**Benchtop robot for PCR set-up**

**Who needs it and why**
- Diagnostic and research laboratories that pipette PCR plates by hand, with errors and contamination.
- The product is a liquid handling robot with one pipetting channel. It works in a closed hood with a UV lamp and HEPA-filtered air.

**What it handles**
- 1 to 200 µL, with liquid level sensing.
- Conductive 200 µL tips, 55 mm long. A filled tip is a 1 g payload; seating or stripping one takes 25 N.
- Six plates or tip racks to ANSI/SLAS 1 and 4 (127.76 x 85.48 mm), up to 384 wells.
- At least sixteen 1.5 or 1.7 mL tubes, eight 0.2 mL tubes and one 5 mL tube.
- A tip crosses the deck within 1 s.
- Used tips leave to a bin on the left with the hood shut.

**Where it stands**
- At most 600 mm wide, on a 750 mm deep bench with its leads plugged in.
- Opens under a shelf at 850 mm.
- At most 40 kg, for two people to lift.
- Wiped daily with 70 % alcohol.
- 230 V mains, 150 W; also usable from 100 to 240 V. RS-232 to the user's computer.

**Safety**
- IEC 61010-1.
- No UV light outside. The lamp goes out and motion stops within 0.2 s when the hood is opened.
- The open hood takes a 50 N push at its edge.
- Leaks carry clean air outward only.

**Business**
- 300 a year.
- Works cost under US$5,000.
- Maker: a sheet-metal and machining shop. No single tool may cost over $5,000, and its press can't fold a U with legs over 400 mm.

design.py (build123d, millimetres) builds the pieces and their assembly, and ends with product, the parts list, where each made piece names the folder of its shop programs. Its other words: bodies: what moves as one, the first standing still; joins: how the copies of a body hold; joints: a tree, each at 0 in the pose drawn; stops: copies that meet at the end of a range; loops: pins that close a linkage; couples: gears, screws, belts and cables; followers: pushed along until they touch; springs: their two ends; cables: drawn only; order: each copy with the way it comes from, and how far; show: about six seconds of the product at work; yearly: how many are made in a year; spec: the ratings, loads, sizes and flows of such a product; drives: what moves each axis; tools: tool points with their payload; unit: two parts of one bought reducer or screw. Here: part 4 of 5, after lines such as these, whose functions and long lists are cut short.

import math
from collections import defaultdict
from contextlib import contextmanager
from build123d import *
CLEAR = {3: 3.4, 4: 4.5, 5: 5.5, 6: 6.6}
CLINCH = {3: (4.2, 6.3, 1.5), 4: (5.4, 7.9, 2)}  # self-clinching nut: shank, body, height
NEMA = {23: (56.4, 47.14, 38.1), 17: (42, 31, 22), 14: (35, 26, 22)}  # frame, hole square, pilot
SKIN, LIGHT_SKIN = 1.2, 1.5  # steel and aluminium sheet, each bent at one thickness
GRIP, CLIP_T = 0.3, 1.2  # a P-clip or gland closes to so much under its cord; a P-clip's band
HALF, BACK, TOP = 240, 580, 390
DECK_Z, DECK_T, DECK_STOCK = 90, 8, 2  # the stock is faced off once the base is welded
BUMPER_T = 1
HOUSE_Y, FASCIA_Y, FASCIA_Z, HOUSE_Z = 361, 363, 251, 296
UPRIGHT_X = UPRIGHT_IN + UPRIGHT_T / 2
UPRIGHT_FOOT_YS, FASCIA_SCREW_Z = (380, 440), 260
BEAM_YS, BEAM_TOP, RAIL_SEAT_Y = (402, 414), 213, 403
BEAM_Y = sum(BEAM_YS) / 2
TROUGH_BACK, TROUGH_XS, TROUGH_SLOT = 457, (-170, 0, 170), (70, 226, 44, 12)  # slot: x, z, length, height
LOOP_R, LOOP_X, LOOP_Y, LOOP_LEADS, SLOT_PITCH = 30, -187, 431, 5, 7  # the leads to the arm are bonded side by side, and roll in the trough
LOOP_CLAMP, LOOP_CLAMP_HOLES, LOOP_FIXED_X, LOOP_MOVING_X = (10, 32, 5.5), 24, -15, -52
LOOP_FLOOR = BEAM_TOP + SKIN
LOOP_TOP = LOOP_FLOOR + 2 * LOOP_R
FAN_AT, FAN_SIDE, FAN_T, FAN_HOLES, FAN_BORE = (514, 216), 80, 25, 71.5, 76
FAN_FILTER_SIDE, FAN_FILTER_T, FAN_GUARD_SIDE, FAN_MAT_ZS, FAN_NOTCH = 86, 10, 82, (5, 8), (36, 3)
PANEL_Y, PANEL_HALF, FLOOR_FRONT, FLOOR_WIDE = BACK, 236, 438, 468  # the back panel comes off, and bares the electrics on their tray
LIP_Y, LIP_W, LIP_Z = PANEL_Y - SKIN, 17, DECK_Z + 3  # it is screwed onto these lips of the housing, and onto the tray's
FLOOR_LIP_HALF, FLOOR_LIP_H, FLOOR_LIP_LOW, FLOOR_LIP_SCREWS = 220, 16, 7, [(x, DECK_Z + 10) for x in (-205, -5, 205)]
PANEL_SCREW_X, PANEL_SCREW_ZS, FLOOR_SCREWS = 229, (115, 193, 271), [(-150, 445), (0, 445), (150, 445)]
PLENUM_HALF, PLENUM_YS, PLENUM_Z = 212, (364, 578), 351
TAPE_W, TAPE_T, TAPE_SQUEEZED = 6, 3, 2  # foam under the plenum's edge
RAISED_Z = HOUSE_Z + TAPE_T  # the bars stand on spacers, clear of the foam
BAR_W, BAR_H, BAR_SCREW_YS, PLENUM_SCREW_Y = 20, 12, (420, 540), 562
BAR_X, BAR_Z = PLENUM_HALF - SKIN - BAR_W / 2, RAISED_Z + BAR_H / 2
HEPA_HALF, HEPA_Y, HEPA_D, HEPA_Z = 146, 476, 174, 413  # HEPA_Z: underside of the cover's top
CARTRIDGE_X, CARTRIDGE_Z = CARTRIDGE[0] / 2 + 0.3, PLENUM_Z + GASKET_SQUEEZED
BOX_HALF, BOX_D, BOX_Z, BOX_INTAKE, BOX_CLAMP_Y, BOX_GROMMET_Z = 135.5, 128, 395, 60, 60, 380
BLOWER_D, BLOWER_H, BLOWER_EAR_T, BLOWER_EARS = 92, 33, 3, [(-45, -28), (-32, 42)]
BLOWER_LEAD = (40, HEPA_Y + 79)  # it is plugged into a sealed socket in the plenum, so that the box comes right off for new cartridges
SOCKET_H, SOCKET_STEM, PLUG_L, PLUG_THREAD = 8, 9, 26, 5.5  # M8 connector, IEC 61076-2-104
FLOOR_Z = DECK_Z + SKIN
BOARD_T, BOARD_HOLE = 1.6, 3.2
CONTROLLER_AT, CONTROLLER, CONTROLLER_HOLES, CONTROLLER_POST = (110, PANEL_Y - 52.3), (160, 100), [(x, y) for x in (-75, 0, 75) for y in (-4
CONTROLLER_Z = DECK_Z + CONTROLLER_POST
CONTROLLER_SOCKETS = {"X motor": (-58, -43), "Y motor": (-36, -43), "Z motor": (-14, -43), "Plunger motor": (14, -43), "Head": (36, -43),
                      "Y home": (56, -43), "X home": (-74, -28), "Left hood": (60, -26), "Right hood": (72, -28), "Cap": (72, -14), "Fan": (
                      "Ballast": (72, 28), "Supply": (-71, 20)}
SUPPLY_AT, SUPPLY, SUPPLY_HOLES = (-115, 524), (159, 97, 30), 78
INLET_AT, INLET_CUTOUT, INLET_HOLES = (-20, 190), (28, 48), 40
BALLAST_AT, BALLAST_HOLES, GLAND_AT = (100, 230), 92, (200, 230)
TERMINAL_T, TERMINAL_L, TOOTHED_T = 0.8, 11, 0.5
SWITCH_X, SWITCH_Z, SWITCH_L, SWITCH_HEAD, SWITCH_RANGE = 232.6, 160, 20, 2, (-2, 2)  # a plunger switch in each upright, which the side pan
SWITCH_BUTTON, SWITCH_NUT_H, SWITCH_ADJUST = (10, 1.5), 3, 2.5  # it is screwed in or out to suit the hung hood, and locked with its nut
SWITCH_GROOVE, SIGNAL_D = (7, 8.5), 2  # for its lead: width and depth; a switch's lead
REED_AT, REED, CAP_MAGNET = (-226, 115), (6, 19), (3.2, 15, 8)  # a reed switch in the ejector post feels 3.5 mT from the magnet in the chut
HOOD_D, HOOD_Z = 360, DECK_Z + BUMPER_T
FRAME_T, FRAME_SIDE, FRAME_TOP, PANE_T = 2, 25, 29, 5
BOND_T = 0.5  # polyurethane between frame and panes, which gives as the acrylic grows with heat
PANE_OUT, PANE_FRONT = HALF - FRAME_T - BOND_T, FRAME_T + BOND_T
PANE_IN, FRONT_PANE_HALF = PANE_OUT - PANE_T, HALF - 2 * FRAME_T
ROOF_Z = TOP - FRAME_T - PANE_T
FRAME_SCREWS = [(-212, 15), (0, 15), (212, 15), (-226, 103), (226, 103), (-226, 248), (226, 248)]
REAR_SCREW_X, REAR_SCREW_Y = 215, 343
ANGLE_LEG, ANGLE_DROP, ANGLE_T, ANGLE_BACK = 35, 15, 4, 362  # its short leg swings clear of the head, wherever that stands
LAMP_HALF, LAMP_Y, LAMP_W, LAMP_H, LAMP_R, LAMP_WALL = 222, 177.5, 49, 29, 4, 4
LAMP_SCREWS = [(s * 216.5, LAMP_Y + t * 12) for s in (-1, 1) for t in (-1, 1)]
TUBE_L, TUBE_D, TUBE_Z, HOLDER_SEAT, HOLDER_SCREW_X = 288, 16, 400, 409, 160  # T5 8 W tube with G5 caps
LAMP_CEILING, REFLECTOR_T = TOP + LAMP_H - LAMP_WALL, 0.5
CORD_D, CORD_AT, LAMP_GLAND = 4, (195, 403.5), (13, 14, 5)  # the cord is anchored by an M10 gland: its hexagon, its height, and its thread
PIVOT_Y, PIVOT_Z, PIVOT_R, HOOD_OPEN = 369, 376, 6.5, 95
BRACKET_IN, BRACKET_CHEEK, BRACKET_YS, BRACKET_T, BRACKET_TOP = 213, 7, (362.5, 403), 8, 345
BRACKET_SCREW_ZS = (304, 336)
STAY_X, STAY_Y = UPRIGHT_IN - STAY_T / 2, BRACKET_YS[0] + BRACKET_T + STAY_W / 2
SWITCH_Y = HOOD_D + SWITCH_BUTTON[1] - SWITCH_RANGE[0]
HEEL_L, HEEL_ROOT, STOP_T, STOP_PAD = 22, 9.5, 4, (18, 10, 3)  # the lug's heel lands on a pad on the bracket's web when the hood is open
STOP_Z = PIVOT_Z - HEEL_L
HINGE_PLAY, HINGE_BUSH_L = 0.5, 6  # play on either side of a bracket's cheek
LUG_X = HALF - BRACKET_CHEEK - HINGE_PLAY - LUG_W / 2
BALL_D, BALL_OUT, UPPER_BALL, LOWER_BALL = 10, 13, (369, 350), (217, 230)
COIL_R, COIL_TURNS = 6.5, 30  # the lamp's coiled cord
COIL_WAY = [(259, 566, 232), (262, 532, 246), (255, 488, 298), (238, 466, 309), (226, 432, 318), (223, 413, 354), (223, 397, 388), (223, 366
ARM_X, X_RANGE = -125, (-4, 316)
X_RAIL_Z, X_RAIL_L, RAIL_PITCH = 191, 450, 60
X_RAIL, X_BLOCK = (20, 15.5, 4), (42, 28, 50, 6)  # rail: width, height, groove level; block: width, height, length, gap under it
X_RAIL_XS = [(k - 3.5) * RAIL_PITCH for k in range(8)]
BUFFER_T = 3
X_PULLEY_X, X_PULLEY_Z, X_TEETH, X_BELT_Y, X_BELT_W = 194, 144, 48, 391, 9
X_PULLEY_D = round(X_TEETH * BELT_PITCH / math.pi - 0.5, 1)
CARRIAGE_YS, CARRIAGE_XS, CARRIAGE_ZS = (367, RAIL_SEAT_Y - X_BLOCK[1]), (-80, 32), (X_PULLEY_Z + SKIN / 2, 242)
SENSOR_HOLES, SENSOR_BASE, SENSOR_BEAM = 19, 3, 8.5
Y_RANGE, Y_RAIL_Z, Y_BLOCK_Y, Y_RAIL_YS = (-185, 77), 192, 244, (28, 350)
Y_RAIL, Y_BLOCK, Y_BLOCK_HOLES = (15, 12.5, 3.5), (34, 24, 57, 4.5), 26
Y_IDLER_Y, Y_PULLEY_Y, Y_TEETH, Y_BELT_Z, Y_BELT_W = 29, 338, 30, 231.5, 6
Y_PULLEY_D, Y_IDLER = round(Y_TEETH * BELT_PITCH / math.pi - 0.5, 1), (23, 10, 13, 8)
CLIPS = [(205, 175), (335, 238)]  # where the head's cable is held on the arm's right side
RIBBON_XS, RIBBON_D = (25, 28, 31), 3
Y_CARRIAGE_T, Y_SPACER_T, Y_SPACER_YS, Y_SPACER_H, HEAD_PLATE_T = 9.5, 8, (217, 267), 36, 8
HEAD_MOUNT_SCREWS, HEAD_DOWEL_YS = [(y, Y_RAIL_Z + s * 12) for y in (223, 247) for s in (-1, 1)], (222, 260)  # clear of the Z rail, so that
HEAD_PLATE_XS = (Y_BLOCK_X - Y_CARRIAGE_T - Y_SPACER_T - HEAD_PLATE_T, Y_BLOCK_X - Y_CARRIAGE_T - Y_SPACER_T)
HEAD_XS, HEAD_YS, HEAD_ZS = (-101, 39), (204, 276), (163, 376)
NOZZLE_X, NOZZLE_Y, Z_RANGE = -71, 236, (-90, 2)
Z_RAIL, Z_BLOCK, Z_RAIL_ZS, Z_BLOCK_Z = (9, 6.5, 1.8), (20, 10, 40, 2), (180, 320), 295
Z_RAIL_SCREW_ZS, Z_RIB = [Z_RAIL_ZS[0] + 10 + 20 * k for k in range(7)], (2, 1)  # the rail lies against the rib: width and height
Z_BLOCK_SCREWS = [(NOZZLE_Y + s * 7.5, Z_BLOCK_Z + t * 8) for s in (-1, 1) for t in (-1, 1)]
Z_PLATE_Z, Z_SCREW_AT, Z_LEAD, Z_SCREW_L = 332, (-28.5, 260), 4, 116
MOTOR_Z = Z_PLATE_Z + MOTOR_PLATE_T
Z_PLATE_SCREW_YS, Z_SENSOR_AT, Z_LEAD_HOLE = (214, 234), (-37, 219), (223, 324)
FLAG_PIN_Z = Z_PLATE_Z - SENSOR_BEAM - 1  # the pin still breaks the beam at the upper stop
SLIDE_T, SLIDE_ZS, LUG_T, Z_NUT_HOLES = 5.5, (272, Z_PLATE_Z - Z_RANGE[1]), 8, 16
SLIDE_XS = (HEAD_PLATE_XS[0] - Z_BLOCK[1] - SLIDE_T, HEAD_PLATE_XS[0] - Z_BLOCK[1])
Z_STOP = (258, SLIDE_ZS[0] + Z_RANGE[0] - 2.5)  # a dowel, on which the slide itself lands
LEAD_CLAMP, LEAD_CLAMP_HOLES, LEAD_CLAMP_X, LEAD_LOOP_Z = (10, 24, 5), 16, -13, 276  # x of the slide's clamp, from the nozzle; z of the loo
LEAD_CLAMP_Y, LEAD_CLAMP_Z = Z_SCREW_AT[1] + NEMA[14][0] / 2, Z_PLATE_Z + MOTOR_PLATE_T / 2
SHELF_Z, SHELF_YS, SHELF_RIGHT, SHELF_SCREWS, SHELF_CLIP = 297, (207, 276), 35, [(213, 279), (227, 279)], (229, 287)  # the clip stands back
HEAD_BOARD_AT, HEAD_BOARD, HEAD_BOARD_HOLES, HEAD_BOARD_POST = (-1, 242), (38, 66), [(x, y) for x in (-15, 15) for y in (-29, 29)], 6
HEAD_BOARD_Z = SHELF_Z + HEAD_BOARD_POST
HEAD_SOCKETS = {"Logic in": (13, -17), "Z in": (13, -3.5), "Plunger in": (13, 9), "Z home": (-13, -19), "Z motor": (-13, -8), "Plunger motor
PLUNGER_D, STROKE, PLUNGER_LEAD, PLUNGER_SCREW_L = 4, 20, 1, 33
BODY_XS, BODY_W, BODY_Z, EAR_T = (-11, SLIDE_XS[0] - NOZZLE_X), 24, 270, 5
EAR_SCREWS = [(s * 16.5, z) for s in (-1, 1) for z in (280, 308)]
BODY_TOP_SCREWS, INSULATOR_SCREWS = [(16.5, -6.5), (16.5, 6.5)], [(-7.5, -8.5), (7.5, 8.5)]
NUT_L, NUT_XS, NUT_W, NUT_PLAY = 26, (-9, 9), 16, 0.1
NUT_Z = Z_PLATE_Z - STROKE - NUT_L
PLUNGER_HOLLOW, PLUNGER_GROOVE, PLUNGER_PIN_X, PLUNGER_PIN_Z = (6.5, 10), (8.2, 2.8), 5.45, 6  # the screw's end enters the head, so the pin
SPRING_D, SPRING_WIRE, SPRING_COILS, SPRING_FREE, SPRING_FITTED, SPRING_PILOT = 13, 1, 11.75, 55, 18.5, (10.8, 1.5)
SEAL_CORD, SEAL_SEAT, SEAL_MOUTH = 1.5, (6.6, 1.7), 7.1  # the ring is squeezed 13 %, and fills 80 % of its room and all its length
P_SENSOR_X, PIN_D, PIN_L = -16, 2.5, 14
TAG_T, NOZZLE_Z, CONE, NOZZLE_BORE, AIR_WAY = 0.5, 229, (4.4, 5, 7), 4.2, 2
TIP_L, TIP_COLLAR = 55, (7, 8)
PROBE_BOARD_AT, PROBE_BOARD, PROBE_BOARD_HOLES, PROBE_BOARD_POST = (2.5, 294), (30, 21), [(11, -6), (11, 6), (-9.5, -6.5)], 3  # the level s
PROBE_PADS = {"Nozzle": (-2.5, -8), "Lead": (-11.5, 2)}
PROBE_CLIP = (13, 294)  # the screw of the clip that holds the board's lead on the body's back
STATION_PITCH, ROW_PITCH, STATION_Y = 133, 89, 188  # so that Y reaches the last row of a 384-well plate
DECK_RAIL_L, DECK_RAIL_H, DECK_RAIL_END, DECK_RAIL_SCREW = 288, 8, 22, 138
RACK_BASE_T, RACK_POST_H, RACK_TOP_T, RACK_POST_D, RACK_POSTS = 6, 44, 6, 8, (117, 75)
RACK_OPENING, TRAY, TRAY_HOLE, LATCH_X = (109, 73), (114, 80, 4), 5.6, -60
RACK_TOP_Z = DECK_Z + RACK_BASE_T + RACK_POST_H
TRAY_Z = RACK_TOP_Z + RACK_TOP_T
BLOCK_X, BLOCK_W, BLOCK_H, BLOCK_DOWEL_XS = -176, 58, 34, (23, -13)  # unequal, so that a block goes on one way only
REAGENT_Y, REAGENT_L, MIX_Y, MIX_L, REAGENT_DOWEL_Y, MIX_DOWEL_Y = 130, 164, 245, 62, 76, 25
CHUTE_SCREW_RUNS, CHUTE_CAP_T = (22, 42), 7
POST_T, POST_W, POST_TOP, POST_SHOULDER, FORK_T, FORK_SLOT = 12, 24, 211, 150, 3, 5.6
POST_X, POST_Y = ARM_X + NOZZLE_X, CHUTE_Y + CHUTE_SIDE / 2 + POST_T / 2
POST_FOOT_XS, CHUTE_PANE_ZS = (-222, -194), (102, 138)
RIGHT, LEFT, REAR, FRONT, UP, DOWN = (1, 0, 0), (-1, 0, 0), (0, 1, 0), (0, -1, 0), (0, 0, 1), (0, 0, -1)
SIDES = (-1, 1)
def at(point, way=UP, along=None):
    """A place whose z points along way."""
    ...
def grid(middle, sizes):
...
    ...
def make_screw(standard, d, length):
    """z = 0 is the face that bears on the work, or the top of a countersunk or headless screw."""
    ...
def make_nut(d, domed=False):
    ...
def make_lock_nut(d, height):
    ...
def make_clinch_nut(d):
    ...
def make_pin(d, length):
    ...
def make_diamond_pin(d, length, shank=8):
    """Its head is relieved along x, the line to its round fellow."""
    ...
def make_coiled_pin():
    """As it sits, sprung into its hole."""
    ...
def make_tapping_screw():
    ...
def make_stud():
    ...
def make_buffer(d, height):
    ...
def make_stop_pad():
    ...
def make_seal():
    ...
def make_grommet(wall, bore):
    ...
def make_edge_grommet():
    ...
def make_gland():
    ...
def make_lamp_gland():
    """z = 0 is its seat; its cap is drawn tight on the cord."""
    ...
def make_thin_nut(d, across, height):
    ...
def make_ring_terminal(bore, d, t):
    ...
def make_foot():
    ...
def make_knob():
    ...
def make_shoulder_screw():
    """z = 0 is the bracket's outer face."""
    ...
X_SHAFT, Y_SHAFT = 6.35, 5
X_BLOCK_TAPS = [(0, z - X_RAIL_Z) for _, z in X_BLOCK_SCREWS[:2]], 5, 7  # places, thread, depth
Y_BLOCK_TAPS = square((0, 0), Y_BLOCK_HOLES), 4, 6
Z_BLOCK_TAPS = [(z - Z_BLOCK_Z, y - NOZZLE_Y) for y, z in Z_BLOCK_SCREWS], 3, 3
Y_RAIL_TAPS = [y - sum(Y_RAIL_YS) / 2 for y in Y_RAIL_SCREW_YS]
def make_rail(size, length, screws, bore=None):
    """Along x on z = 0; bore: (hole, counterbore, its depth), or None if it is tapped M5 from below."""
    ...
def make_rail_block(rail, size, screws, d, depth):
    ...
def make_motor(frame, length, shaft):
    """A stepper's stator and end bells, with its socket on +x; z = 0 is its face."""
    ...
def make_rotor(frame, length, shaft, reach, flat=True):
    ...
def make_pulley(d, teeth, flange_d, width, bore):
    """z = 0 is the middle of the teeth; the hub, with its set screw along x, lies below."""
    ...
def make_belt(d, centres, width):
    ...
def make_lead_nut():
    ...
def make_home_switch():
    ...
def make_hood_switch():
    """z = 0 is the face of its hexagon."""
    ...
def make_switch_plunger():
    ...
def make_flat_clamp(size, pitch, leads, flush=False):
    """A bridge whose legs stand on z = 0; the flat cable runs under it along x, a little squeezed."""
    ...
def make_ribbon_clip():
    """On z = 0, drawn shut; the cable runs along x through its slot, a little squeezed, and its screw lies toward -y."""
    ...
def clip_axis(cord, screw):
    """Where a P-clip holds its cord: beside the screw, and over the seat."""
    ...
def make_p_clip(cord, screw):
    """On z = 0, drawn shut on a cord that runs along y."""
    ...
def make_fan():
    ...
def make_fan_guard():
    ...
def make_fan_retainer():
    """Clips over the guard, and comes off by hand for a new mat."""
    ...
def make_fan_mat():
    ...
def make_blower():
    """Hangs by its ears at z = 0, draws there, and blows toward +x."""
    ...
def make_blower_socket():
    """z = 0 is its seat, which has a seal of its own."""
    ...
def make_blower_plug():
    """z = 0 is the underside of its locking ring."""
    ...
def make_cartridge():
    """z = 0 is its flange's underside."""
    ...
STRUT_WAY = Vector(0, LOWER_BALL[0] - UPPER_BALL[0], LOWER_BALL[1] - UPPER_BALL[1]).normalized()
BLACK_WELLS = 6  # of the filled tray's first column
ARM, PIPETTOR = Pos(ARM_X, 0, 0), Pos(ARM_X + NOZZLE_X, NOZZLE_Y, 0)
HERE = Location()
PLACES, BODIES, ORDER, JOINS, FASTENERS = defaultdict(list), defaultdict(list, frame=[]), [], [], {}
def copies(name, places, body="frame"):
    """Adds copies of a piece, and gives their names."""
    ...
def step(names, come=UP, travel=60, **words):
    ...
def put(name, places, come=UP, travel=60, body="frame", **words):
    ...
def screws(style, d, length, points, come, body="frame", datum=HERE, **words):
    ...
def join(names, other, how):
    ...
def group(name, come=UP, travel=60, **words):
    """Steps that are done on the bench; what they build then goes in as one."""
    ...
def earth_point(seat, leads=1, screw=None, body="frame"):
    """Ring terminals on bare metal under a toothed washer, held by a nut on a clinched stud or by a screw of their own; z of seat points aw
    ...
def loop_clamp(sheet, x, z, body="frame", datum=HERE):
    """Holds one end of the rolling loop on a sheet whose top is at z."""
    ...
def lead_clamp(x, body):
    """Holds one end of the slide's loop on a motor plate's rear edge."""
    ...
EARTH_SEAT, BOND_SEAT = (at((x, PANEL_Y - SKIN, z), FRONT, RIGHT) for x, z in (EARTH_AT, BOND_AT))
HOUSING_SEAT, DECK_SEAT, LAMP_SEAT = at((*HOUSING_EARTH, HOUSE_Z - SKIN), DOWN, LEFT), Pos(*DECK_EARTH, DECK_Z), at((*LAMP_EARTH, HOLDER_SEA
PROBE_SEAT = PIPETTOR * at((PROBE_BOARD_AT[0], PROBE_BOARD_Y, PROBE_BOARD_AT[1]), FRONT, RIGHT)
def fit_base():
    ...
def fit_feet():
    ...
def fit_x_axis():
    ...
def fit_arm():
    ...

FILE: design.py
def fit_pipettor():
    """Built and leak-tested in a clean room."""
    put("Pipettor body", PIPETTOR, body="slide")
    with group("plunger"):
        put("Plunger nut", PIPETTOR * Pos(0, 0, NUT_Z), body="plunger")
        put("Plunger", PIPETTOR * Pos(0, 0, NUT_Z), DOWN, 20, "plunger")
        keeper = put("Grooved pin", PIPETTOR * at((PLUNGER_PIN_X, -PIN_L / 2, NUT_Z + PLUNGER_PIN_Z), REAR), FRONT, 20, "plunger")
        flag = put("Grooved pin", PIPETTOR * at((NUT_XS[0] + 4, 0, NUT_FLAG_Z), LEFT), LEFT, 20, "plunger")
        join(keeper + flag, "Plunger nut-1", "press")
    with group("nozzle", DOWN, 40):
        put("Nozzle", PIPETTOR * Pos(0, 0, NOZZLE_Z), body="slide")
        put("Plunger seal", PIPETTOR * Pos(0, 0, SEAL_TOP - SEAL_SEAT[1] / 2), UP, 10, "slide")
        put("Probe tag", PIPETTOR * at((0, 0, INSULATOR_Z - TAG_T), UP, FRONT), UP, 25, "slide")
        put("Insulator", PIPETTOR * Pos(0, 0, INSULATOR_Z), UP, 25, "slide")
        put("Seal gland", PIPETTOR * Pos(0, 0, SEAL_TOP), UP, 20, "slide")
        put("Plunger spring", PIPETTOR * Pos(0, 0, SPRING_Z), UP, 15, "slide")
    screws("cap", 3, 8, on_z(FLANGE_Z, INSULATOR_SCREWS), DOWN, "slide", PIPETTOR)
    put("Pipettor motor plate", PIPETTOR, body="slide")
    screws("countersunk", 3, 12, on_z(MOTOR_Z, BODY_TOP_SCREWS), UP, "slide", PIPETTOR)
    motor = PIPETTOR * at((0, 0, MOTOR_Z), DOWN, REAR)
    step(copies("Plunger motor", motor, "slide") + copies("Plunger screw", motor, "plunger screw"))
    screws("cap", 3, 10, on_z(Z_PLATE_Z, P_MOTOR_SCREWS), DOWN, "slide", PIPETTOR)
    put("Home switch", PIPETTOR * at((P_SENSOR_X, 0, Z_PLATE_Z), DOWN, REAR), LEFT, 20, "slide")
    screws("button", 3, 8, on_z(Z_PLATE_Z - SENSOR_BASE, P_SENSOR_SCREWS), DOWN, "slide", PIPETTOR)
    put("Board spacer", [PIPETTOR * at(p, FRONT) for p in on_y(-BODY_W / 2, PROBE_BOARD_SCREWS)], FRONT, 10, "slide")
    put("Probe board", PROBE_SEAT, FRONT, 20, "slide")
    screws("button", 3, 8, on_y(PROBE_BOARD_Y - BOARD_T, PROBE_BOARD_SCREWS), FRONT, "slide", PIPETTOR)
    put("Lead clip", PIPETTOR * at((PROBE_CLIP[0], BODY_W / 2, PROBE_CLIP[1]), REAR, LEFT), REAR, 15, "slide")
    screws("button", 3, 6, on_y(BODY_W / 2 + CLIP_T, [PROBE_CLIP]), REAR, "slide", PIPETTOR)
    lead_clamp(NOZZLE_X + LEAD_CLAMP_X, "slide")


def build_head():
    """Built and tested on the bench."""
    left, right = HEAD_PLATE_XS
    put("Head plate", ARM, body="head")
    put("Y spacer", ARM, RIGHT, 20, "head")
    front, rear = (ARM * at(p, RIGHT, REAR) for p in on_x(left, HEAD_DOWELS))
    dowels = put("Dowel 4x20", front, LEFT, 25, "head") + put("Diamond pin 4x20", rear, LEFT, 25, "head")
    for piece in ("Head plate-1", "Y spacer-1"):
        join(dowels, piece, "press")
    join(put("Dowel 5x22", ARM * at((right, *Z_STOP), LEFT), LEFT, 15, "head"), "Head plate-1", "press")
    join(put("Lead bush", ARM * at((left, *Z_LEAD_HOLE), RIGHT), LEFT, 20, "head"), "Head plate-1", "glue")
    seat = lambda z: ARM * at((left, NOZZLE_Y, z), LEFT, UP)
    put("Z rail", seat(sum(Z_RAIL_ZS) / 2), LEFT, 20, "head")
    screws("cap", 3, 8, [(left - 3, NOZZLE_Y, z) for z in Z_RAIL_SCREW_ZS], LEFT, "head", ARM)
    put("Z block", seat(Z_BLOCK_Z), UP, 70, "slide")
    with group("Z slide", LEFT):
        put("Z slide", ARM, body="slide")
        join(put("Pin", ARM * at((SLIDE_XS[0], Z_SENSOR_AT[1], FLAG_PIN_Z), RIGHT), RIGHT, 20, "slide"), "Z slide-1", "press")
        put("Z nut", ARM * Pos(*Z_SCREW_AT, SLIDE_ZS[1] - LUG_T), DOWN, 20, "slide")
        screws("button", 3, 10, on_z(SLIDE_ZS[1] - LUG_T - 3.5, Z_NUT_SCREWS), DOWN, "slide", ARM)
    screws("countersunk", 3, 8, on_x(SLIDE_XS[0], Z_BLOCK_SCREWS), LEFT, "slide", ARM)
    with group("Z drive", UP, 130):
        put("Z motor plate", ARM, body="head")
        motor = ARM * at((*Z_SCREW_AT, MOTOR_Z), DOWN, RIGHT)
        step(copies("Z motor", motor, "head") + copies("Z screw", motor, "z screw"), UP, 130)
        screws("countersunk", 3, 10, on_z(Z_PLATE_Z, Z_MOTOR_SCREWS), DOWN, "head", ARM)
        put("Home switch", ARM * at((*Z_SENSOR_AT, Z_PLATE_Z), DOWN, REAR), DOWN, 20, "head")
        screws("button", 3, 8, on_z(Z_PLATE_Z - SENSOR_BASE, Z_SENSOR_SCREWS), DOWN, "head", ARM)
    screws("cap", 4, 12, on_z(MOTOR_Z, Z_PLATE_SCREWS), UP, "head", ARM)
    with group("pipettor", LEFT):
        fit_pipettor()
    screws("cap", 3, 10, on_x(BODY_XS[1] - EAR_T, EAR_SCREWS), LEFT, "slide", PIPETTOR)
    with group("shelf", RIGHT):
        put("Shelf", ARM, body="head")
        join(put("Standoff M3x6", [ARM * Pos(x, y, SHELF_Z) for x, y in HEAD_BOARD_SCREWS], DOWN, 10, "head"), "Shelf-1", "press")
        join(put("Clinch nut M3", [ARM * Pos(x, y, SHELF_Z + LIGHT_SKIN) for x, y in Y_FLAG_SCREWS], UP, 10, "head"), "Shelf-1", "press")
        join(put("Clinch nut M3", ARM * at((SHELF_RIGHT, SHELF_CLIP[0], SHELF_CLIP[1] - CLIP_SCREW_DZ), RIGHT), RIGHT, 10, "head"), "Shelf-1", "press")
        put("Head board", ARM * Pos(*HEAD_BOARD_AT, HEAD_BOARD_Z), body="head")
        screws("button", 3, 6, on_z(HEAD_BOARD_Z + BOARD_T, HEAD_BOARD_SCREWS), UP, "head", ARM)
    screws("button", 3, 8, on_x(right + LIGHT_SKIN, SHELF_SCREWS), RIGHT, "head", ARM)
    put("Ribbon clip", ARM * at((SHELF_RIGHT - LIGHT_SKIN, *SHELF_CLIP), LEFT, FRONT), FRONT, 20, "head")
    screws("button", 3, 5, [(SHELF_RIGHT - LIGHT_SKIN - 2, SHELF_CLIP[0], SHELF_CLIP[1] - CLIP_SCREW_DZ)], LEFT, "head", ARM)
    put("Y flag", ARM, FRONT, 30, "head")
    screws("button", 3, 5, on_z(SHELF_Z - SKIN, Y_FLAG_SCREWS), DOWN, "head", ARM)
    lead_clamp(Z_SCREW_AT[0], "head")


def fit_head():
    with group("head", path=[[-25, 0, 0], [0, 0, 230]]):
        build_head()
    screws("countersunk", 4, 25, on_x(HEAD_PLATE_XS[0], HEAD_MOUNT_SCREWS), LEFT, "head", ARM)
    put("Head cover", ARM, FRONT, 90, "head")
    screws("button", 3, 6, on_y(HEAD_YS[0], HEAD_SCREWS), FRONT, "head", ARM)
    join(put("Tip", PIPETTOR * Pos(0, 0, NOZZLE_Z + CONE[2]), DOWN, 20, "slide"), "Nozzle-1", "press")


def fit_electrics():
    with group("electrics", path=[[0, 0, 3], [0, 150, 0]]):  # the supply's screw heads pass over the deck
        put("Electrics tray", HERE)
        join(put("Standoff M3x10", [Pos(x, y, DECK_Z) for x, y in CONTROLLER_SCREWS], DOWN, 15), "Electrics tray-1", "press")
        join(put("Clinch nut M3", [at(p, FRONT) for p in on_y(LIP_Y - SKIN, FLOOR_LIP_SCREWS)], FRONT, 10), "Electrics tray-1", "press")
        put("Power supply", Pos(*SUPPLY_AT, FLOOR_Z))
        screws("button", 3, 4, on_z(DECK_Z, SUPPLY_SCREWS), DOWN)  # the supply takes 3 mm of screw at most
        put("Controller board", Pos(*CONTROLLER_AT, CONTROLLER_Z))
        screws("button", 3, 6, on_z(CONTROLLER_Z + BOARD_T, CONTROLLER_SCREWS), UP)
    screws("button", 4, 8, on_z(FLOOR_Z, FLOOR_SCREWS), UP, path=[[0, 0, 45], [0, 150, 0]])


def fit_back_panel():
    with group("back panel", REAR, 60):
        put("Back panel", HERE)
        join(put("Clinch nut M3", [at(p, FRONT) for p in on_y(LIP_Y, INLET_SCREWS)], FRONT, 10), "Back panel-1", "press")
        join(put("Earth stud", [seat * Pos(0, 0, -SKIN) for seat in (EARTH_SEAT, BOND_SEAT)], REAR, 15), "Back panel-1", "press")
        earth_point(EARTH_SEAT)
        earth_point(BOND_SEAT, 4)
        put("Mains inlet", at((INLET_AT[0], PANEL_Y, INLET_AT[1]), REAR, LEFT), REAR)
        screws("button", 3, 8, on_y(PANEL_Y + 3, INLET_SCREWS), REAR)
        put("Ballast", at((BALLAST_AT[0], LIP_Y, BALLAST_AT[1]), FRONT, RIGHT), FRONT)
        screws("button", 3, 10, on_y(PANEL_Y, BALLAST_SCREWS), REAR)
        put("Lock nut M3", [at(p, FRONT) for p in on_y(LIP_Y - 4, BALLAST_SCREWS)], FRONT, 15)
        put("Cord gland", at((GLAND_AT[0], PANEL_Y, GLAND_AT[1]), REAR), REAR, 20)
        put("Gland nut", at((GLAND_AT[0], LIP_Y, GLAND_AT[1]), FRONT), FRONT, 20)
    screws("button", 3, 6, on_y(PANEL_Y, PANEL_SCREWS + FLOOR_LIP_SCREWS), REAR)


def fit_trough():
    with group("trough", path=[[0, 60, 0], [0, 0, 200]]):
        put("Trough", HERE)
        join(put("Edge grommet", at((TROUGH_SLOT[0], TROUGH_BACK, TROUGH_SLOT[1]), FRONT, RIGHT), REAR, 20), "Trough-1", "snap")
        loop_clamp("Trough-1", LOOP_FIXED_X, LOOP_FLOOR)
    screws("button", 4, 8, [(x, BEAM_Y + 0.5, BEAM_TOP + SKIN) for x in TROUGH_XS], UP)
    join(put("Trough seal", HERE, path=[[0, 8, 0], [0, 0, 220]]), "Trough-1", "glue")


def fit_housings():
    with group("housing", UP, 260):
        put("Housing", HERE)
        join(put("Clinch nut M4", [at(p, DOWN) for p in on_z(HOUSE_Z - SKIN, BAR_SCREWS)], DOWN, 10), "Housing-1", "press")
        join(put("Clinch nut M3", [at(p, FRONT) for p in on_y(LIP_Y - SKIN, PANEL_SCREWS)], FRONT, 10), "Housing-1", "press")
        join(put("Earth stud", HOUSING_SEAT * Pos(0, 0, -SKIN), UP, 15), "Housing-1", "press")
        earth_point(HOUSING_SEAT)
        guard = at((HALF, *FAN_AT), RIGHT, REAR)
        put("Fan guard", guard, RIGHT, 20)
        put("Fan", at((HALF - SKIN, *FAN_AT), LEFT, REAR), LEFT, 40)
        screws("countersunk", 4, 40, on_x(HALF + FAN_MAT_ZS[0], square(FAN_AT, FAN_HOLES)), RIGHT)
        put("Lock nut M4", [at(p, LEFT) for p in on_x(HALF - SKIN - FAN_T, square(FAN_AT, FAN_HOLES))], LEFT, 15)
        put("Fan mat", guard, RIGHT, 20)
        put("Fan retainer", guard, RIGHT, 20)
    screws("button", 3, 8, [(s * UPRIGHT_X, FASCIA_Y, FASCIA_SCREW_Z) for s in SIDES], FRONT)
    join(put("Thin grommet", at((*BLOWER_LEAD, HOUSE_Z), DOWN), UP, 10), "Housing-1", "snap")
    join(put("Plenum tape", HERE), "Housing-1", "glue")
    put("Spacer", [Pos(x, y, HOUSE_Z) for x, y in BAR_SCREWS], UP, 10)
    put("Plenum bar", [Pos(s * BAR_X, 0, BAR_Z) * Rot(0, 90 - 90 * s, 0) for s in SIDES])
    screws("cap", 4, 20, on_z(RAISED_Z + BAR_H, BAR_SCREWS), UP)
    with group("plenum", UP, 70):
        put("Plenum", HERE)
        join(put("Baffle", HERE), "Plenum-1", "weld")  # spot welds
        join(put("Plenum rib", [Pos(2 * k * CARTRIDGE_X, 0, 0) for k in (-1, 0, 1)], DOWN, 70), "Plenum-1", "weld")  # spot welds
        put("Blower socket", Pos(*BLOWER_LEAD, PLENUM_Z), UP, 15)
        put("Thin nut M8", at((*BLOWER_LEAD, PLENUM_Z - SKIN), DOWN), DOWN, 15)
        put("Filter pillar", [Pos(x, y, PLENUM_Z) for x, y in KNOBS])
        screws("button", 4, 10, on_z(PLENUM_Z - SKIN, KNOBS), DOWN)
    screws("button", 4, 8, [(s * BAR_X, PLENUM_YS[0], BAR_Z) for s in SIDES], FRONT)
    for s in SIDES:
        screws("button", 4, 8, [(s * PLENUM_HALF, PLENUM_SCREW_Y, BAR_Z)], (s, 0, 0))
    join(put("Filter gasket", [Pos(s * CARTRIDGE_X, HEPA_Y, PLENUM_Z) for s in SIDES], UP, 70), "Plenum-1", "glue")
    put("HEPA cartridge", [Pos(s * CARTRIDGE_X, HEPA_Y, CARTRIDGE_Z) for s in SIDES], UP, 70)
    with group("blower box", UP, 70):
        put("Blower box", HERE)
        join(put("Thin grommet", at((0, HEPA_Y + BOX_D / 2, BOX_GROMMET_Z), FRONT), REAR, 10), "Blower box-1", "snap")
        put("Blower", Pos(0, HEPA_Y, BOX_Z - SKIN), DOWN)
        screws("button", 4, 12, on_z(BOX_Z, BLOWER_SCREWS), UP)
        put("Lock nut M4", [at(p, DOWN) for p in on_z(BOX_Z - SKIN - BLOWER_EAR_T, BLOWER_SCREWS)], DOWN, 40)
    put("Blower plug", Pos(*BLOWER_LEAD, PLENUM_Z + SOCKET_H), UP, 15)
    with group("filter cover", UP, 70):
        put("Filter cover", HERE)
        clamps = [Pos(0, HEPA_Y, HEPA_Z) * Rot(0, 0, turn) * Pos(0, -BOX_CLAMP_Y, 0) for turn in (0, 180)]
        join(put("Filter clamp", clamps, DOWN, 70), "Filter cover-1", "weld")  # spot welds
    put("Knob", [Pos(x, y, HEPA_Z + SKIN) for x, y in KNOBS], UP, 15)


RACKS = {"A1": (-0.5, 1, "Gold"), "A2": (0.5, 1, "Black"), "B2": (0.5, 0, "Gold"), "C2": (0.5, -1, "Black")}  # column, row, colour

def fit_deck():
    put("Middle rail", Pos(0, STATION_Y, DECK_Z), UP, 20)
    put("Side rail", [Pos(s * STATION_PITCH, STATION_Y, DECK_Z) * Rot(0, 0, 90 - 90 * s) for s in SIDES], UP, 20)
    screws("button", 3, 14, on_z(DECK_Z + DECK_RAIL_H, DECK_RAIL_SCREWS), UP)
    join(put("Reagent block", Pos(BLOCK_X, REAGENT_Y, DECK_Z), UP, 30), "Deck-1", "rests")
    join(put("Mix block", Pos(BLOCK_X, MIX_Y, DECK_Z), UP, 30), "Deck-1", "rests")
    with group("chute", UP, 130):
        put("Ejector post", HERE)
        put("Chute", at(CHUTE_MOUTH, CHUTE_RISE, CHUTE_RUN), FRONT)
        screws("cap", 3, 16, on_y(POST_Y + POST_T / 2, CHUTE_SCREWS), REAR)
        put("Chute pane", HERE, -CHUTE_RUN, 50)
        screws("button", 3, 10, [(-PANE_OUT, POST_Y + 1, z) for z in CHUTE_PANE_ZS], LEFT)
        join(["Chute-1", "Chute pane-1"], put("Chute seal", HERE, in_place="poured")[0], "glue")
        join(put("Notch seal", HERE, LEFT, 40), "Chute pane-1", "glue")
        join(put("Cap switch", at((REED_AT[0], POST_Y - POST_T / 2, REED_AT[1]), REAR), REAR, 25), "Ejector post-1", "glue")
        put("Ejector fork", HERE)
        screws("button", 3, 8, on_z(POST_TOP + FORK_T, FORK_SCREWS), UP)
    screws("cap", 4, 16, on_z(DECK_Z - DECK_T, POST_FEET), DOWN)
    with group("chute cap", -CHUTE_RUN, 20):
        put("Chute cap", at(CHUTE_MOUTH, CHUTE_RISE, CHUTE_RUN), body="chute cap")
        put("Cap magnet", at(CHUTE_MOUTH, CHUTE_RUN), CHUTE_RUN, 20, "chute cap")
        put("Tapping screw", at(CHUTE_MOUTH + CHUTE_RUN * CAP_MAGNET[2], CHUTE_RUN), CHUTE_RUN, 20, "chute cap")
    for station, (column, row, colour) in RACKS.items():
        nest, posts = Pos(column * STATION_PITCH, STATION_Y + row * ROW_PITCH, 0), grid((0, 0), RACK_POSTS)
        with group("rack " + station, UP, 30):
            join(put(f"{colour} rack base", nest * Pos(0, 0, DECK_Z)), "Deck-1", "rests")
            put(f"{colour} rack post", [nest * Pos(x, y, DECK_Z + RACK_BASE_T) for x, y in posts])
            screws("countersunk", 3, 12, on_z(DECK_Z, posts), DOWN, datum=nest)
            put(f"{colour} rack top", nest * Pos(0, 0, RACK_TOP_Z))
            screws("countersunk", 3, 12, on_z(TRAY_Z, posts), UP, datum=nest)
            tray = put("Filled tip tray" if station == "C2" else "Tip tray", nest * Pos(0, 0, TRAY_Z))
            put(f"{colour} tray latch", nest * Pos(LATCH_X, 0, TRAY_Z), UP, 20)
            wells = {"A2": WELLS[24:48], "C2": WELLS[8 - BLACK_WELLS:8]}.get(station)
            if wells:
                join(put("Tip", [nest * Pos(x, y, TRAY_Z + TRAY[2] + TIP_COLLAR[1]) for x, y in wells]), tray[0], "rests")


def fit_lamp():
    put("Lamp housing", HERE, body="hood")
    join(put("Reflector", Pos(0, LAMP_Y, LAMP_CEILING), DOWN, 40, "hood"), "Lamp housing-1", "glue")  # silicone
    put("Lamp gland", at((CORD_AT[0], LAMP_Y + LAMP_W / 2, CORD_AT[1]), REAR, RIGHT), REAR, 15, "hood")
    holders = put("Lamp holder", [Pos(s * TUBE_L / 2, LAMP_Y, HOLDER_SEAT) * Rot(0, 0, 90 - 90 * s) for s in SIDES], DOWN, 30, "hood")
    screws("button", 3, 6, [(s * HOLDER_SCREW_X, LAMP_Y, HOLDER_SEAT - 2) for s in SIDES], DOWN, "hood")
    earth_point(LAMP_SEAT, screw=6, body="hood")
    join(holders, put("UV tube", Pos(0, LAMP_Y, TUBE_Z), DOWN, 30, "hood")[0], "clamp")


def fit_hood():
    for s, name in zip(SIDES, ("Left hinge bracket", "Right hinge bracket")):
        with group(name, FRONT, 30):
            put(name, HERE)
            join(put("Hinge bush", at((s * HALF, PIVOT_Y, PIVOT_Z), (-s, 0, 0)), (s, 0, 0), 15), name + "-1", "press")
            join(put("Stop pad", Pos(s * (BRACKET_IN + HALF - BRACKET_CHEEK) / 2, BRACKET_YS[0] + STOP_T, STOP_Z), REAR, 15), name + "-1", "glue")
        screws("cap", 4, 12, [(s * STAY_X, BRACKET_YS[0] + 4, z) for z in BRACKET_SCREW_ZS], FRONT, path=[[0, -25, 0], [0, 0, 150]])
    with group("hood", UP, 340):
        put("Hood frame", HERE, body="hood")
        join(put("Corner post", [Pos(-HALF, 0, 0), Pos(HALF, 0, 0) * Rot(0, 0, 90)], DOWN, 30, "hood"), "Hood frame-1", "weld")  # TIG, dressed flush
        bond = put("Front bond", HERE, body="hood", in_place="poured")
        join(["Hood frame-1", "Corner post-1", "Corner post-2"] + put("Front pane", HERE, body="hood", path=[[0, 25, 0], [0, 0, -310]]), bond[0], "glue")
        for s, name, post in zip(SIDES, ("Left pane", "Right pane"), ("Corner post-1", "Corner post-2")):
            bond = put("Side bond", Pos(s * (PANE_OUT + BOND_T / 2), 0, 0), body="hood", in_place="poured")
            pane = put(name, HERE, body="hood", path=[[-25 * s, 0, 0], [0, 0, -310]])
            join(["Hood frame-1", post] + pane, bond[0], "glue")
            join(pane, "Front pane-1", "glue")  # acrylic cement
        put("Top pane", HERE, REAR, HOOD_D, "hood")
        put("Nylon washer M4", [at(p, DOWN) for p in on_z(ROOF_Z, FRAME_SCREWS)], DOWN, 10, "hood")
        screws("pan", 4, 12, on_z(TOP, FRAME_SCREWS), UP, "hood")
        put("Nut M4", [at(p, DOWN) for p in on_z(ROOF_Z - 0.8, FRAME_SCREWS)], DOWN, 10, "hood")
        with group("rear angle", DOWN):
            put("Rear angle", HERE, body="hood")
            put("Hinge lug", [Pos(s * LUG_X, 0, 0) for s in SIDES], REAR, 20, "hood")
            screws("button", 4, 10, on_y(ANGLE_BACK - ANGLE_T, LUG_SCREWS), FRONT, "hood")
        join(["Rear angle-1"], "Top pane-1", "glue")  # silicone; it spreads the hinges' load along the pane
        put("Cord clip", Pos(*REAR_SCREWS[2], TOP), UP, 20, "hood")
        screws("pan", 4, 12, [(*REAR_SCREWS[0], TOP), (*REAR_SCREWS[2], TOP + CLIP_T)], UP, "hood")
        screws("pan", 4, 10, [(*REAR_SCREWS[1], TOP - FRAME_T)], UP, "hood")  # the head passes under its end
        with group("lamp", UP, 40):
            fit_lamp()
        screws("button", 3, 12, on_z(ROOF_Z, LAMP_SCREWS), DOWN, "hood")
        for s in SIDES:
            put("Strut bush", at((s * PANE_IN, *LOWER_BALL), (s, 0, 0)), (-s, 0, 0), 20, "hood")
            put("Strut washer", at((s * PANE_OUT, *LOWER_BALL), (s, 0, 0)), (s, 0, 0), 20, "hood")
    for s, side in zip(SIDES, ("left", "right")):
        out = (s, 0, 0)
        put("Hinge screw", at((s * HALF, PIVOT_Y, PIVOT_Z), out), out, 25, "hood")
        strut = at((s * (HALF + BALL_OUT), *UPPER_BALL), STRUT_WAY, out)
        step(copies("Strut tube", strut, side + " strut") + copies("Strut rod", strut, side + " strut rod")
             + copies("Ball stud", at((s * HALF, *UPPER_BALL), out)) + copies("Ball stud", at((s * HALF, *LOWER_BALL), out), "hood"), out, 30)


def placed(name, piece):
    return [place * piece for place in PLACES[name]]


def fasteners(name):
    return placed(name, make_screw(*FASTENERS[name]))


# Set screws, hinge screws, ball studs, tray latches, the idler's dome nut and the screws through the panes have a nylon locking patch, which isn't drawn
for fit in (fit_base, fit_x_axis, fit_deck, fit_feet, fit_arm, fit_head, fit_electrics, fit_trough, fit_housings, fit_back_panel, fit_hood):
    fit()


# ================================================================ cable ways
SERVICE_Y, SLACK_Y = 540, 478  # leads are led round where a hand reaches them; those of the back panel loop forward, so that it can be laid down


def on(body, *corners, datum=HERE):
    return [(body, (datum * Pos(*corner)).position) for corner in corners]


def station(body, point, way):
    return [body, [round(v, 2) for v in point], [round(v, 3) for v in way]]


def cable(d, corners, finish="black rubber", radius=None):
    """A lead through these corners, each rounded."""
    points = [p for _, p in corners]
    ways = [(b - a).normalized() for a, b in zip(points, points[1:])]
    turns = [0] + [math.tan(math.radians(u.get_angle(v)) / 2) for u, v in zip(ways, ways[1:])] + [0]
    room = [((b - a).length - 0.5) / max(s + t, 0.01) for a, b, s, t in zip(points, points[1:], turns, turns[1:])]
    stations = [(corners[0][0], points[0], ways[0])]
    for k in range(1, len(points) - 1):
        back = turns[k] * min(radius or 4 * d, room[k - 1], room[k])
        stations += [(corners[k][0], points[k] - ways[k - 1] * back, ways[k - 1])] * (back > 0.1) + [(corners[k][0], points[k] + ways[k] * back, ways[k])]
    stations.append((corners[-1][0], points[-1], ways[-1]))
    return {"d": d, "finish": finish, "through": [station(*s) for s in stations]}


def pair(corners):
    """A red and a black wire side by side."""
    return [cable(1.4, [(body, p + Vector(0.7, 0.7, 0) * s) for body, p in corners], colour + " rubber", 7) for s, colour in zip(SIDES, ("red", "black"))]


def plug(name, rise):
    """Down into a socket of the controller."""
    x, y = (a + b for a, b in zip(CONTROLLER_AT, CONTROLLER_SOCKETS[name]))
    return on("frame", (x, y, CONTROLLER_Z + rise), (x, y, CONTROLLER_Z + BOARD_T))


def head_plug(name, z):
    x, y = (a + b for a, b in zip(HEAD_BOARD_AT, HEAD_SOCKETS[name]))
    return on("head", (x, y, z), (x, y, HEAD_BOARD_Z + BOARD_T), datum=ARM)


def trough_run(lane, socket, x):
    """From the controller through the trough's grommet, along its floor, round the rolling loop, and down onto the cable arm at x."""
    y, slot, level = LOOP_Y - LANES[lane] * RIBBON_D, TROUGH_SLOT[0] + LANES[lane] * SLOT_PITCH, TROUGH_SLOT[1]
    floor, top, turn, low = LOOP_FLOOR + RIBBON_D / 2, LOOP_TOP + RIBBON_D / 2, LOOP_X - LOOP_R, CARRIAGE_ZS[1] + 3
    return (plug(socket, 45)[::-1]
            + on("frame", (slot, SERVICE_Y, 180), (slot, SERVICE_Y, level), (slot, TROUGH_BACK - 2 * SKIN, level), (slot, y, level), (LOOP_FIXED_X + 25, y, floor), (turn, y, floor))
            + on("arm", (turn - ARM_X, y, top), (LOOP_MOVING_X + 10, y, top), (LOOP_MOVING_X + 18, y, top), (-8, y, low), (x, y, low), datum=ARM))


def head_lead(k, socket, head_socket):
    """One third of the flat cable: down the arm's right side, and round the loop in front into the head."""
    x, (low, high), (y, z) = RIBBON_XS[k], CLIPS, SHELF_CLIP
    rise, inner = y + 19 + 11 * k, x - 2.2
    return cable(RIBBON_D, trough_run(2 + k, socket, x)
                 + on("arm", (x, 364, CARRIAGE_ZS[1] + 3), (x, high[0] + 12, high[1]), (x, high[0] - 14, high[1]), (x, low[0] + 18, low[1]), (x, 140, low[1]), (x, 110, 207), datum=ARM)
                 + on("head", (inner, 110, 255), (inner, 142, z), (inner, y + 7, z), (inner + 1, rise, z + 4), (inner + 1, rise, 330), datum=ARM) + head_plug(head_socket, 330), radius=40)


def slide_lead(lane, start, turn, level, head_socket):
    """From the pipettor down through its clamp, round the hanging loop, up through the head's clamp, and over to the head board; lane 1 is the loop's outermost."""
    down, up, y = NOZZLE_X + LEAD_CLAMP_X - lane * RIBBON_D, Z_SCREW_AT[0] + lane * RIBBON_D, LEAD_CLAMP_Y + RIBBON_D / 2
    low, over = LEAD_LOOP_Z - (up - down) / 2, MOTOR_Z + 3 + (turn - up) / 2
    return cable(RIBBON_D, start + on("slide", (down, y, start[-1][1].Z), (down, y, low), datum=ARM)
                 + on("head", (up, y, low), (up, y, over), (turn, y, over), (turn, y, level), datum=ARM) + head_plug(head_socket, level), radius=(up - down) / 2)


STRIP_X, STRIP_Z = SUPPLY_AT[0] + SUPPLY[0] / 2 - 8, FLOOR_Z + 19
INLET_Y = PANEL_Y - 45


def earth_tag(seat, k=0, body="frame"):
    """Off the end of the kth ring terminal on this seat, and away from the metal."""
    return on(body, *[(TERMINAL_L + run, 0, (k + 0.5) * TERMINAL_T + rise) for run, rise in ((0, 0), (5, 1.5), (8, 9))], datum=seat * Rot(0, 0, 90 * k))


def terminal(k, rise):
    """Down onto the supply's terminal strip: L, N, earth, minus, plus."""
    y = SUPPLY_AT[1] + 28 - 12 * k
    return on("frame", (STRIP_X, y, STRIP_Z + rise), (STRIP_X, y, STRIP_Z))


def mains_lead(dx, dz, drop):
    x, z = INLET_AT[0] + dx, INLET_AT[1] + dz
    return on("frame", (x, INLET_Y, z), (x, SLACK_Y, z), (x, SLACK_Y, drop))


def hood_lead(side, socket):
    """From a hood switch along the upright's groove and through the foam."""
    x = side * SWITCH_X
    return cable(SIGNAL_D, on("frame", (x, SWITCH_Y + SWITCH_HEAD + SWITCH_L, SWITCH_Z), (x, SLACK_Y + 8, SWITCH_Z), (side * 200, SLACK_Y + 8, SWITCH_Z - 26)) + plug(socket, 34))


def probe_pad(name, rise):
    """Down onto a socket or pad of the probe board."""
    return on("slide", (*PROBE_PADS[name], BOARD_T + rise), (*PROBE_PADS[name], BOARD_T), datum=PROBE_SEAT)


def lamp_cord(d, finish, start, end):
    """Through the gland, up the coil and along the hood into the lamp housing. The sheath holds two cores for the tube, and the earth."""
    (gland_x, gland_z), (lamp_x, lamp_z), (beside, over) = GLAND_AT, CORD_AT, clip_axis(CORD_D, 4)
    clip = (REAR_SCREW_X + beside, REAR_SCREW_Y, TOP + over)
    rear = cable(d, start + on("frame", (175, 540, gland_z), (gland_x, 540, gland_z), (gland_x, 616, gland_z), (240, 616, gland_z), (254, 580, gland_z)), finish, 16)
    front = cable(d, on("hood", (clip[0], clip[1] + 8, clip[2]), (clip[0], 320, clip[2]), (lamp_x + 4, 255, lamp_z + 2), (lamp_x, 230, lamp_z), (lamp_x, LAMP_Y, lamp_z)) + end, radius=18)
    line, coil = Edge.make_spline([Vector(p) for p in COIL_WAY]), []
    for k in range(4 * COIL_TURNS + 1):
        middle, ahead = line @ (k / (4 * COIL_TURNS)), line % (k / (4 * COIL_TURNS))
        out = ahead.cross(Vector(RIGHT)).normalized().rotate(Axis((0, 0, 0), ahead), 90 * k)
        way = ahead.cross(out) * math.tau * COIL_R + ahead * line.length / COIL_TURNS
        coil.append(station("hood" if middle.Y < PIVOT_Y + 6 else "frame", middle + out * COIL_R, way.normalized()))
    return {**rear, "through": rear["through"] + coil + front["through"]}


CAP_EYE = CHUTE_MOUTH - CHUTE_RUN * (CHUTE_CAP_T + 3.5) - Vector(0, 12, 0)
X_MOTOR_PLUG = (-X_PULLEY_X, BEAM_YS[1] + 51.5, X_PULLEY_Z - NEMA[23][0] / 2 - 5)
PROBE_LEAD_X, PROBE_LEAD_Y = PROBE_CLIP[0] - clip_axis(RIBBON_D, 3)[0], BODY_W / 2 + clip_axis(RIBBON_D, 3)[1]
(X_LEAD_X, X_LEAD_Z), (CAP_LEAD_X, CAP_LEAD_Z) = BEAM_LEAD_HOLES

if __name__ == "__main__":
    assembly = Compound(children=[
        *placed("Deck", make_deck()),  # Deck
        *placed("Front skirt", make_front_skirt()),  # Front skirt
        *placed("Rear skirt", make_rear_skirt()),  # Rear skirt
        *placed("Foot post", make_foot_post()),  # Foot post
        *placed("Beam", make_beam()),  # Beam
        *placed("Left upright", make_left_upright()),  # Left upright
        *placed("Right upright", make_right_upright()),  # Right upright
        *placed("Sill", make_sill()),  # Sill
        *placed("Trough", make_trough()),  # Trough
        *placed("Housing", make_housing()),  # Housing
        *placed("Electrics tray", make_electrics_tray()),  # Electrics tray
        *placed("Back panel", make_back_panel()),  # Back panel
        *placed("Plenum", make_plenum()),  # Plenum
        *placed("Plenum rib", make_plenum_rib()),  # Plenum rib
        *placed("Baffle", make_baffle()),  # Baffle
        *placed("Plenum bar", make_plenum_bar()),  # Plenum bar
        *placed("Filter cover", make_filter_cover()),  # Filter cover
        *placed("Filter clamp", make_filter_clamp()),  # Filter clamp
        *placed("Blower box", make_blower_box()),  # Blower box
        *placed("Filter pillar", make_filter_pillar()),  # Filter pillar
        *placed("Filter gasket", make_filter_gasket()),  # Filter gasket
        *placed("Hinge stay", make_hinge_stay()),  # Hinge stay
        *placed("Left hinge bracket", make_left_hinge_bracket()),  # Left hinge bracket
        *placed("Right hinge bracket", make_right_hinge_bracket()),  # Right hinge bracket
        *placed("Hinge lug", make_hinge_lug()),  # Hinge lug
        *placed("Hood frame", make_hood_frame()),  # Hood frame
        *placed("Corner post", make_corner_post()),  # Corner post
        *placed("Front pane", make_front_pane()),  # Front pane
        *placed("Left pane", make_left_pane()),  # Left pane
        *placed("Right pane", make_right_pane()),  # Right pane
        *placed("Top pane", make_top_pane()),  # Top pane
        *placed("Rear angle", make_rear_angle()),  # Rear angle
        *placed("Lamp housing", make_lamp_housing()),  # Lamp housing
        *placed("Reflector", make_reflector()),  # Reflector
        *placed("Strut bush", make_strut_bush()),  # Strut bush
        *placed("Strut washer", make_strut_washer()),  # Strut washer
        *placed("X carriage", make_x_carriage()),  # X carriage
        *placed("Belt anchor", make_belt_anchor()),  # Belt anchor
        *placed("Belt clamp", make_belt_clamp()),  # Belt clamp
        *placed("X idler", make_x_idler()),  # X idler
        *placed("Y idler", make_y_idler()),  # Y idler
        *placed("Idler spacer", make_idler_spacer()),  # Idler spacer
        *placed("X flag", make_x_flag()),  # X flag
        *placed("Cable arm", make_cable_arm()),  # Cable arm
        *placed("Arm tube", make_arm_tube()),  # Arm tube
        *placed("Arm cap", make_arm_cap()),  # Arm cap
        *placed("Y motor plate", make_y_motor_plate()),  # Y motor plate
        *placed("Y carriage", make_y_carriage()),  # Y carriage
        *placed("Y spacer", make_y_spacer()),  # Y spacer
        *placed("Head plate", make_head_plate()),  # Head plate
        *placed("Z motor plate", make_z_motor_plate()),  # Z motor plate
        *placed("Z slide", make_z_slide()),  # Z slide
        *placed("Shelf", make_shelf()),  # Shelf
        *placed("Y flag", make_y_flag()),  # Y flag
        *placed("Head cover", make_head_cover()),  # Head cover
        *placed("Controller board", make_controller_board()),  # Controller board
        *placed("Head board", make_head_board()),  # Head board
        *placed("Probe board", make_probe_board()),  # Probe board
        *placed("Pipettor body", make_pipettor_body()),  # Pipettor body
        *placed("Pipettor motor plate", make_pipettor_motor_plate()),  # Pipettor motor plate
        *placed("Plunger nut", make_plunger_nut()),  # Plunger nut
        *placed("Plunger", make_plunger()),  # Plunger
        *placed("Plunger spring", ring(SPRING_D - 2 * SPRING_WIRE, SPRING_D, SPRING_FITTED)),  # Plunger spring
        *placed("Insulator", make_insulator()),  # Insulator
        *placed("Nozzle", make_nozzle()),  # Nozzle
        *placed("Seal gland", make_seal_gland()),  # Seal gland
        *placed("Middle rail", make_middle_rail()),  # Middle rail
        *placed("Side rail", make_side_rail()),  # Side rail
        *placed("Gold rack base", make_rack_base()),  # Gold rack base
        *placed("Black rack base", make_rack_base()),  # Black rack base
        *placed("Gold rack post", make_rack_post()),  # Gold rack post
        *placed("Black rack post", make_rack_post()),  # Black rack post
        *placed("Gold rack top", make_rack_top()),  # Gold rack top
        *placed("Black rack top", make_rack_top()),  # Black rack top
        *placed("Gold tray latch", make_tray_latch()),  # Gold tray latch
        *placed("Black tray latch", make_tray_latch()),  # Black tray latch
        *placed("Reagent block", make_reagent_block()),  # Reagent block
        *placed("Mix block", make_mix_block()),  # Mix block
        *placed("Chute", make_chute()),  # Chute
        *placed("Ejector post", make_ejector_post()),  # Ejector post
        *placed("Ejector fork", make_ejector_fork()),  # Ejector fork
        *placed("Chute pane", make_chute_pane()),  # Chute pane
        *placed("Nut M4", make_nut(4)),  # Nut M4
        *placed("Lock nut M3", make_lock_nut(3, 4)),  # Lock nut M3
        *placed("Lock nut M4", make_lock_nut(4, 5)),  # Lock nut M4
        *placed("Lock nut M5", make_lock_nut(5, 6.2)),  # Lock nut M5
        *placed("Spacer", ring(4.3, 8, TAPE_T)),  # Spacer
        *placed("Plenum tape", make_plenum_tape()),  # Plenum tape
        *placed("Trough seal", make_trough_seal()),  # Trough seal
        *placed("End seal", make_end_seal()),  # End seal
        *placed("Notch seal", make_notch_seal()),  # Notch seal
        *placed("Chute seal", make_chute_seal()),  # Chute seal
        *placed("Front bond", make_front_bond()),  # Front bond
        *placed("Side bond", make_side_bond()),  # Side bond
        *placed("Board spacer", ring(BOARD_HOLE, 6, PROBE_BOARD_POST)),  # Board spacer
        *placed("Nut M10", make_nut(10)),  # Nut M10
        *placed("Dome nut M5", make_nut(5, domed=True)),  # Dome nut M5
        *placed("Washer M5", ring(5.3, 10, 1)),  # Washer M5
        *placed("Wide washer M5", ring(5.3, 15, 1.2)),  # Wide washer M5
        *placed("Nylon washer M4", ring(4.3, 9, 0.8)),  # Nylon washer M4
        *placed("Clinch nut M3", make_clinch_nut(3)),  # Clinch nut M3
        *placed("Clinch nut M4", make_clinch_nut(4)),  # Clinch nut M4
        *placed("Standoff M3x6", ring(3, CLINCH[3][0], HEAD_BOARD_POST)),  # Standoff M3x6
        *placed("Standoff M3x10", ring(3, CLINCH[3][0], CONTROLLER_POST)),  # Standoff M3x10
        *placed("Earth stud", make_stud()),  # Earth stud
        *placed("Earth terminal", make_ring_terminal(4.3, 8, TERMINAL_T)),  # Earth terminal
        *placed("Toothed washer", ring(4.3, 8, TOOTHED_T)),  # Toothed washer
        *placed("Lead bush", ring(3, CLEAR[4] - 0.05, HEAD_PLATE_T)),  # Lead bush
        *placed("Beam bush", ring(SIGNAL_D, 7.95, BEAM_YS[1] - BEAM_YS[0])),  # Beam bush
        *placed("Probe tag", make_ring_terminal(10.2, 14, TAG_T)),  # Probe tag
        *placed("Dowel 5x16", make_pin(5, 16)),  # Dowel 5x16
        *placed("Dowel 5x12", make_pin(5, 12)),  # Dowel 5x12
        *placed("Dowel 5x22", make_pin(5, 22)),  # Dowel 5x22
        *placed("Dowel 4x20", make_pin(4, 20)),  # Dowel 4x20
        *placed("Diamond pin", make_diamond_pin(5, 12)),  # Diamond pin
        *placed("Diamond pin 4x20", make_diamond_pin(4, 20)),  # Diamond pin 4x20
        *placed("Coiled pin", make_coiled_pin()),  # Coiled pin
        *placed("Tapping screw", make_tapping_screw()),  # Tapping screw
        *placed("Pin", make_pin(PIN_D, PIN_L)),  # Pin
        *placed("Grooved pin", make_pin(PIN_D, PIN_L)),  # Grooved pin
        *placed("Hood bumper", make_buffer(8, BUMPER_T)),  # Hood bumper
        *placed("Buffer", make_buffer(10, BUFFER_T)),  # Buffer
        *placed("Stop pad", make_stop_pad()),  # Stop pad
        *placed("Bearing 625 inner", ring(5, 8.5, 5)),  # Bearing 625 inner
        *placed("Bearing 625 outer", ring(8.6, 16, 5)),  # Bearing 625 outer
        *placed("Bearing 695 inner", ring(5, 7.6, 4)),  # Bearing 695 inner
        *placed("Bearing 695 outer", ring(7.7, 13, 4)),  # Bearing 695 outer
        *placed("Plunger seal", make_seal()),  # Plunger seal
        *placed("Thin grommet", make_grommet(SKIN, 3)),  # Thin grommet
        *placed("Edge grommet", make_edge_grommet()),  # Edge grommet
        *placed("Cord gland", make_gland()),  # Cord gland
        *placed("Lamp gland", make_lamp_gland()),  # Lamp gland
        *placed("Gland nut", make_thin_nut(12, 17, 5)),  # Gland nut
        *placed("Thin nut M6", make_thin_nut(6, 10, SWITCH_NUT_H)),  # Thin nut M6
        *placed("Thin nut M8", make_thin_nut(8, 13, 4)),  # Thin nut M8
        *placed("Blower socket", make_blower_socket()),  # Blower socket
        *placed("Blower plug", make_blower_plug()),  # Blower plug
        *placed("Cap magnet", ring(*CAP_MAGNET)),  # Cap magnet
        *placed("Foot", make_foot()),  # Foot

        *placed("Knob", make_knob()),  # Knob
        *placed("Hinge screw", make_shoulder_screw()),  # Hinge screw
        *placed("Hinge bush", ring(6, 8, HINGE_BUSH_L)),  # Hinge bush
        *placed("X rail", make_rail(X_RAIL, X_RAIL_L, X_RAIL_XS, (6, 9.5, 8.5))),  # X rail
        *placed("X block", make_rail_block(X_RAIL, X_BLOCK, *X_BLOCK_TAPS)),  # X block
        *placed("Y rail", make_rail(Y_RAIL, Y_RAIL_YS[1] - Y_RAIL_YS[0], Y_RAIL_TAPS)),  # Y rail
        *placed("Y block", make_rail_block(Y_RAIL, Y_BLOCK, *Y_BLOCK_TAPS)),  # Y block
        *placed("Z rail", make_rail(Z_RAIL, Z_RAIL_ZS[1] - Z_RAIL_ZS[0], [z - sum(Z_RAIL_ZS) / 2 for z in Z_RAIL_SCREW_ZS], (3.5, 6, 3.5))),  # Z rail
        *placed("Z block", make_rail_block(Z_RAIL, Z_BLOCK, *Z_BLOCK_TAPS)),  # Z block
        *placed("X motor", make_motor(23, 56, X_SHAFT)),  # X motor
        *placed("X rotor", make_rotor(23, 56, X_SHAFT, 24)),  # X rotor
        *placed("Y motor", make_motor(17, 34, Y_SHAFT)),  # Y motor
        *placed("Y rotor", make_rotor(17, 34, Y_SHAFT, 24)),  # Y rotor
        *placed("Z motor", make_motor(14, 34, 6)),  # Z motor
        *placed("Z screw", make_rotor(14, 34, 6, Z_SCREW_L, flat=False)),  # Z screw
        *placed("Z nut", make_lead_nut()),  # Z nut
        *placed("Plunger motor", make_motor(17, 34, 6)),  # Plunger motor
        *placed("Plunger screw", make_rotor(17, 34, 6, PLUNGER_SCREW_L, flat=False)),  # Plunger screw
        *placed("X pulley", make_pulley(X_PULLEY_D, X_TEETH, 35, X_BELT_W + 1, X_SHAFT)),  # X pulley
        *placed("Y pulley", make_pulley(Y_PULLEY_D, Y_TEETH, Y_IDLER[0], Y_BELT_W + 1, Y_SHAFT)),  # Y pulley
        *placed("X belt", make_belt(X_PULLEY_D, 2 * X_PULLEY_X, X_BELT_W)),  # X belt
        *placed("Y belt", make_belt(Y_PULLEY_D, Y_PULLEY_Y - Y_IDLER_Y, Y_BELT_W)),  # Y belt
        *placed("Home switch", make_home_switch()),  # Home switch
        *placed("Hood switch", make_hood_switch()),  # Hood switch
        *placed("Switch plunger", make_switch_plunger()),  # Switch plunger
        *placed("Cap switch", make_pin(*REED)),  # Cap switch
        *placed("Loop clamp", make_flat_clamp(LOOP_CLAMP, LOOP_CLAMP_HOLES, LOOP_LEADS)),  # Loop clamp
        *placed("Lead clamp", make_flat_clamp(LEAD_CLAMP, LEAD_CLAMP_HOLES, 3, flush=True)),  # Lead clamp
        *placed("Ribbon clip", make_ribbon_clip()),  # Ribbon clip
        *placed("Cord clip", make_p_clip(CORD_D, 4)),  # Cord clip
        *placed("Lead clip", make_p_clip(RIBBON_D, 3)),  # Lead clip
        *placed("Fan", make_fan()),  # Fan
        *placed("Fan guard", make_fan_guard()),  # Fan guard
        *placed("Fan retainer", make_fan_retainer()),  # Fan retainer
        *placed("Fan mat", make_fan_mat()),  # Fan mat
        *placed("Blower", make_blower()),  # Blower
        *placed("HEPA cartridge", make_cartridge()),  # HEPA cartridge
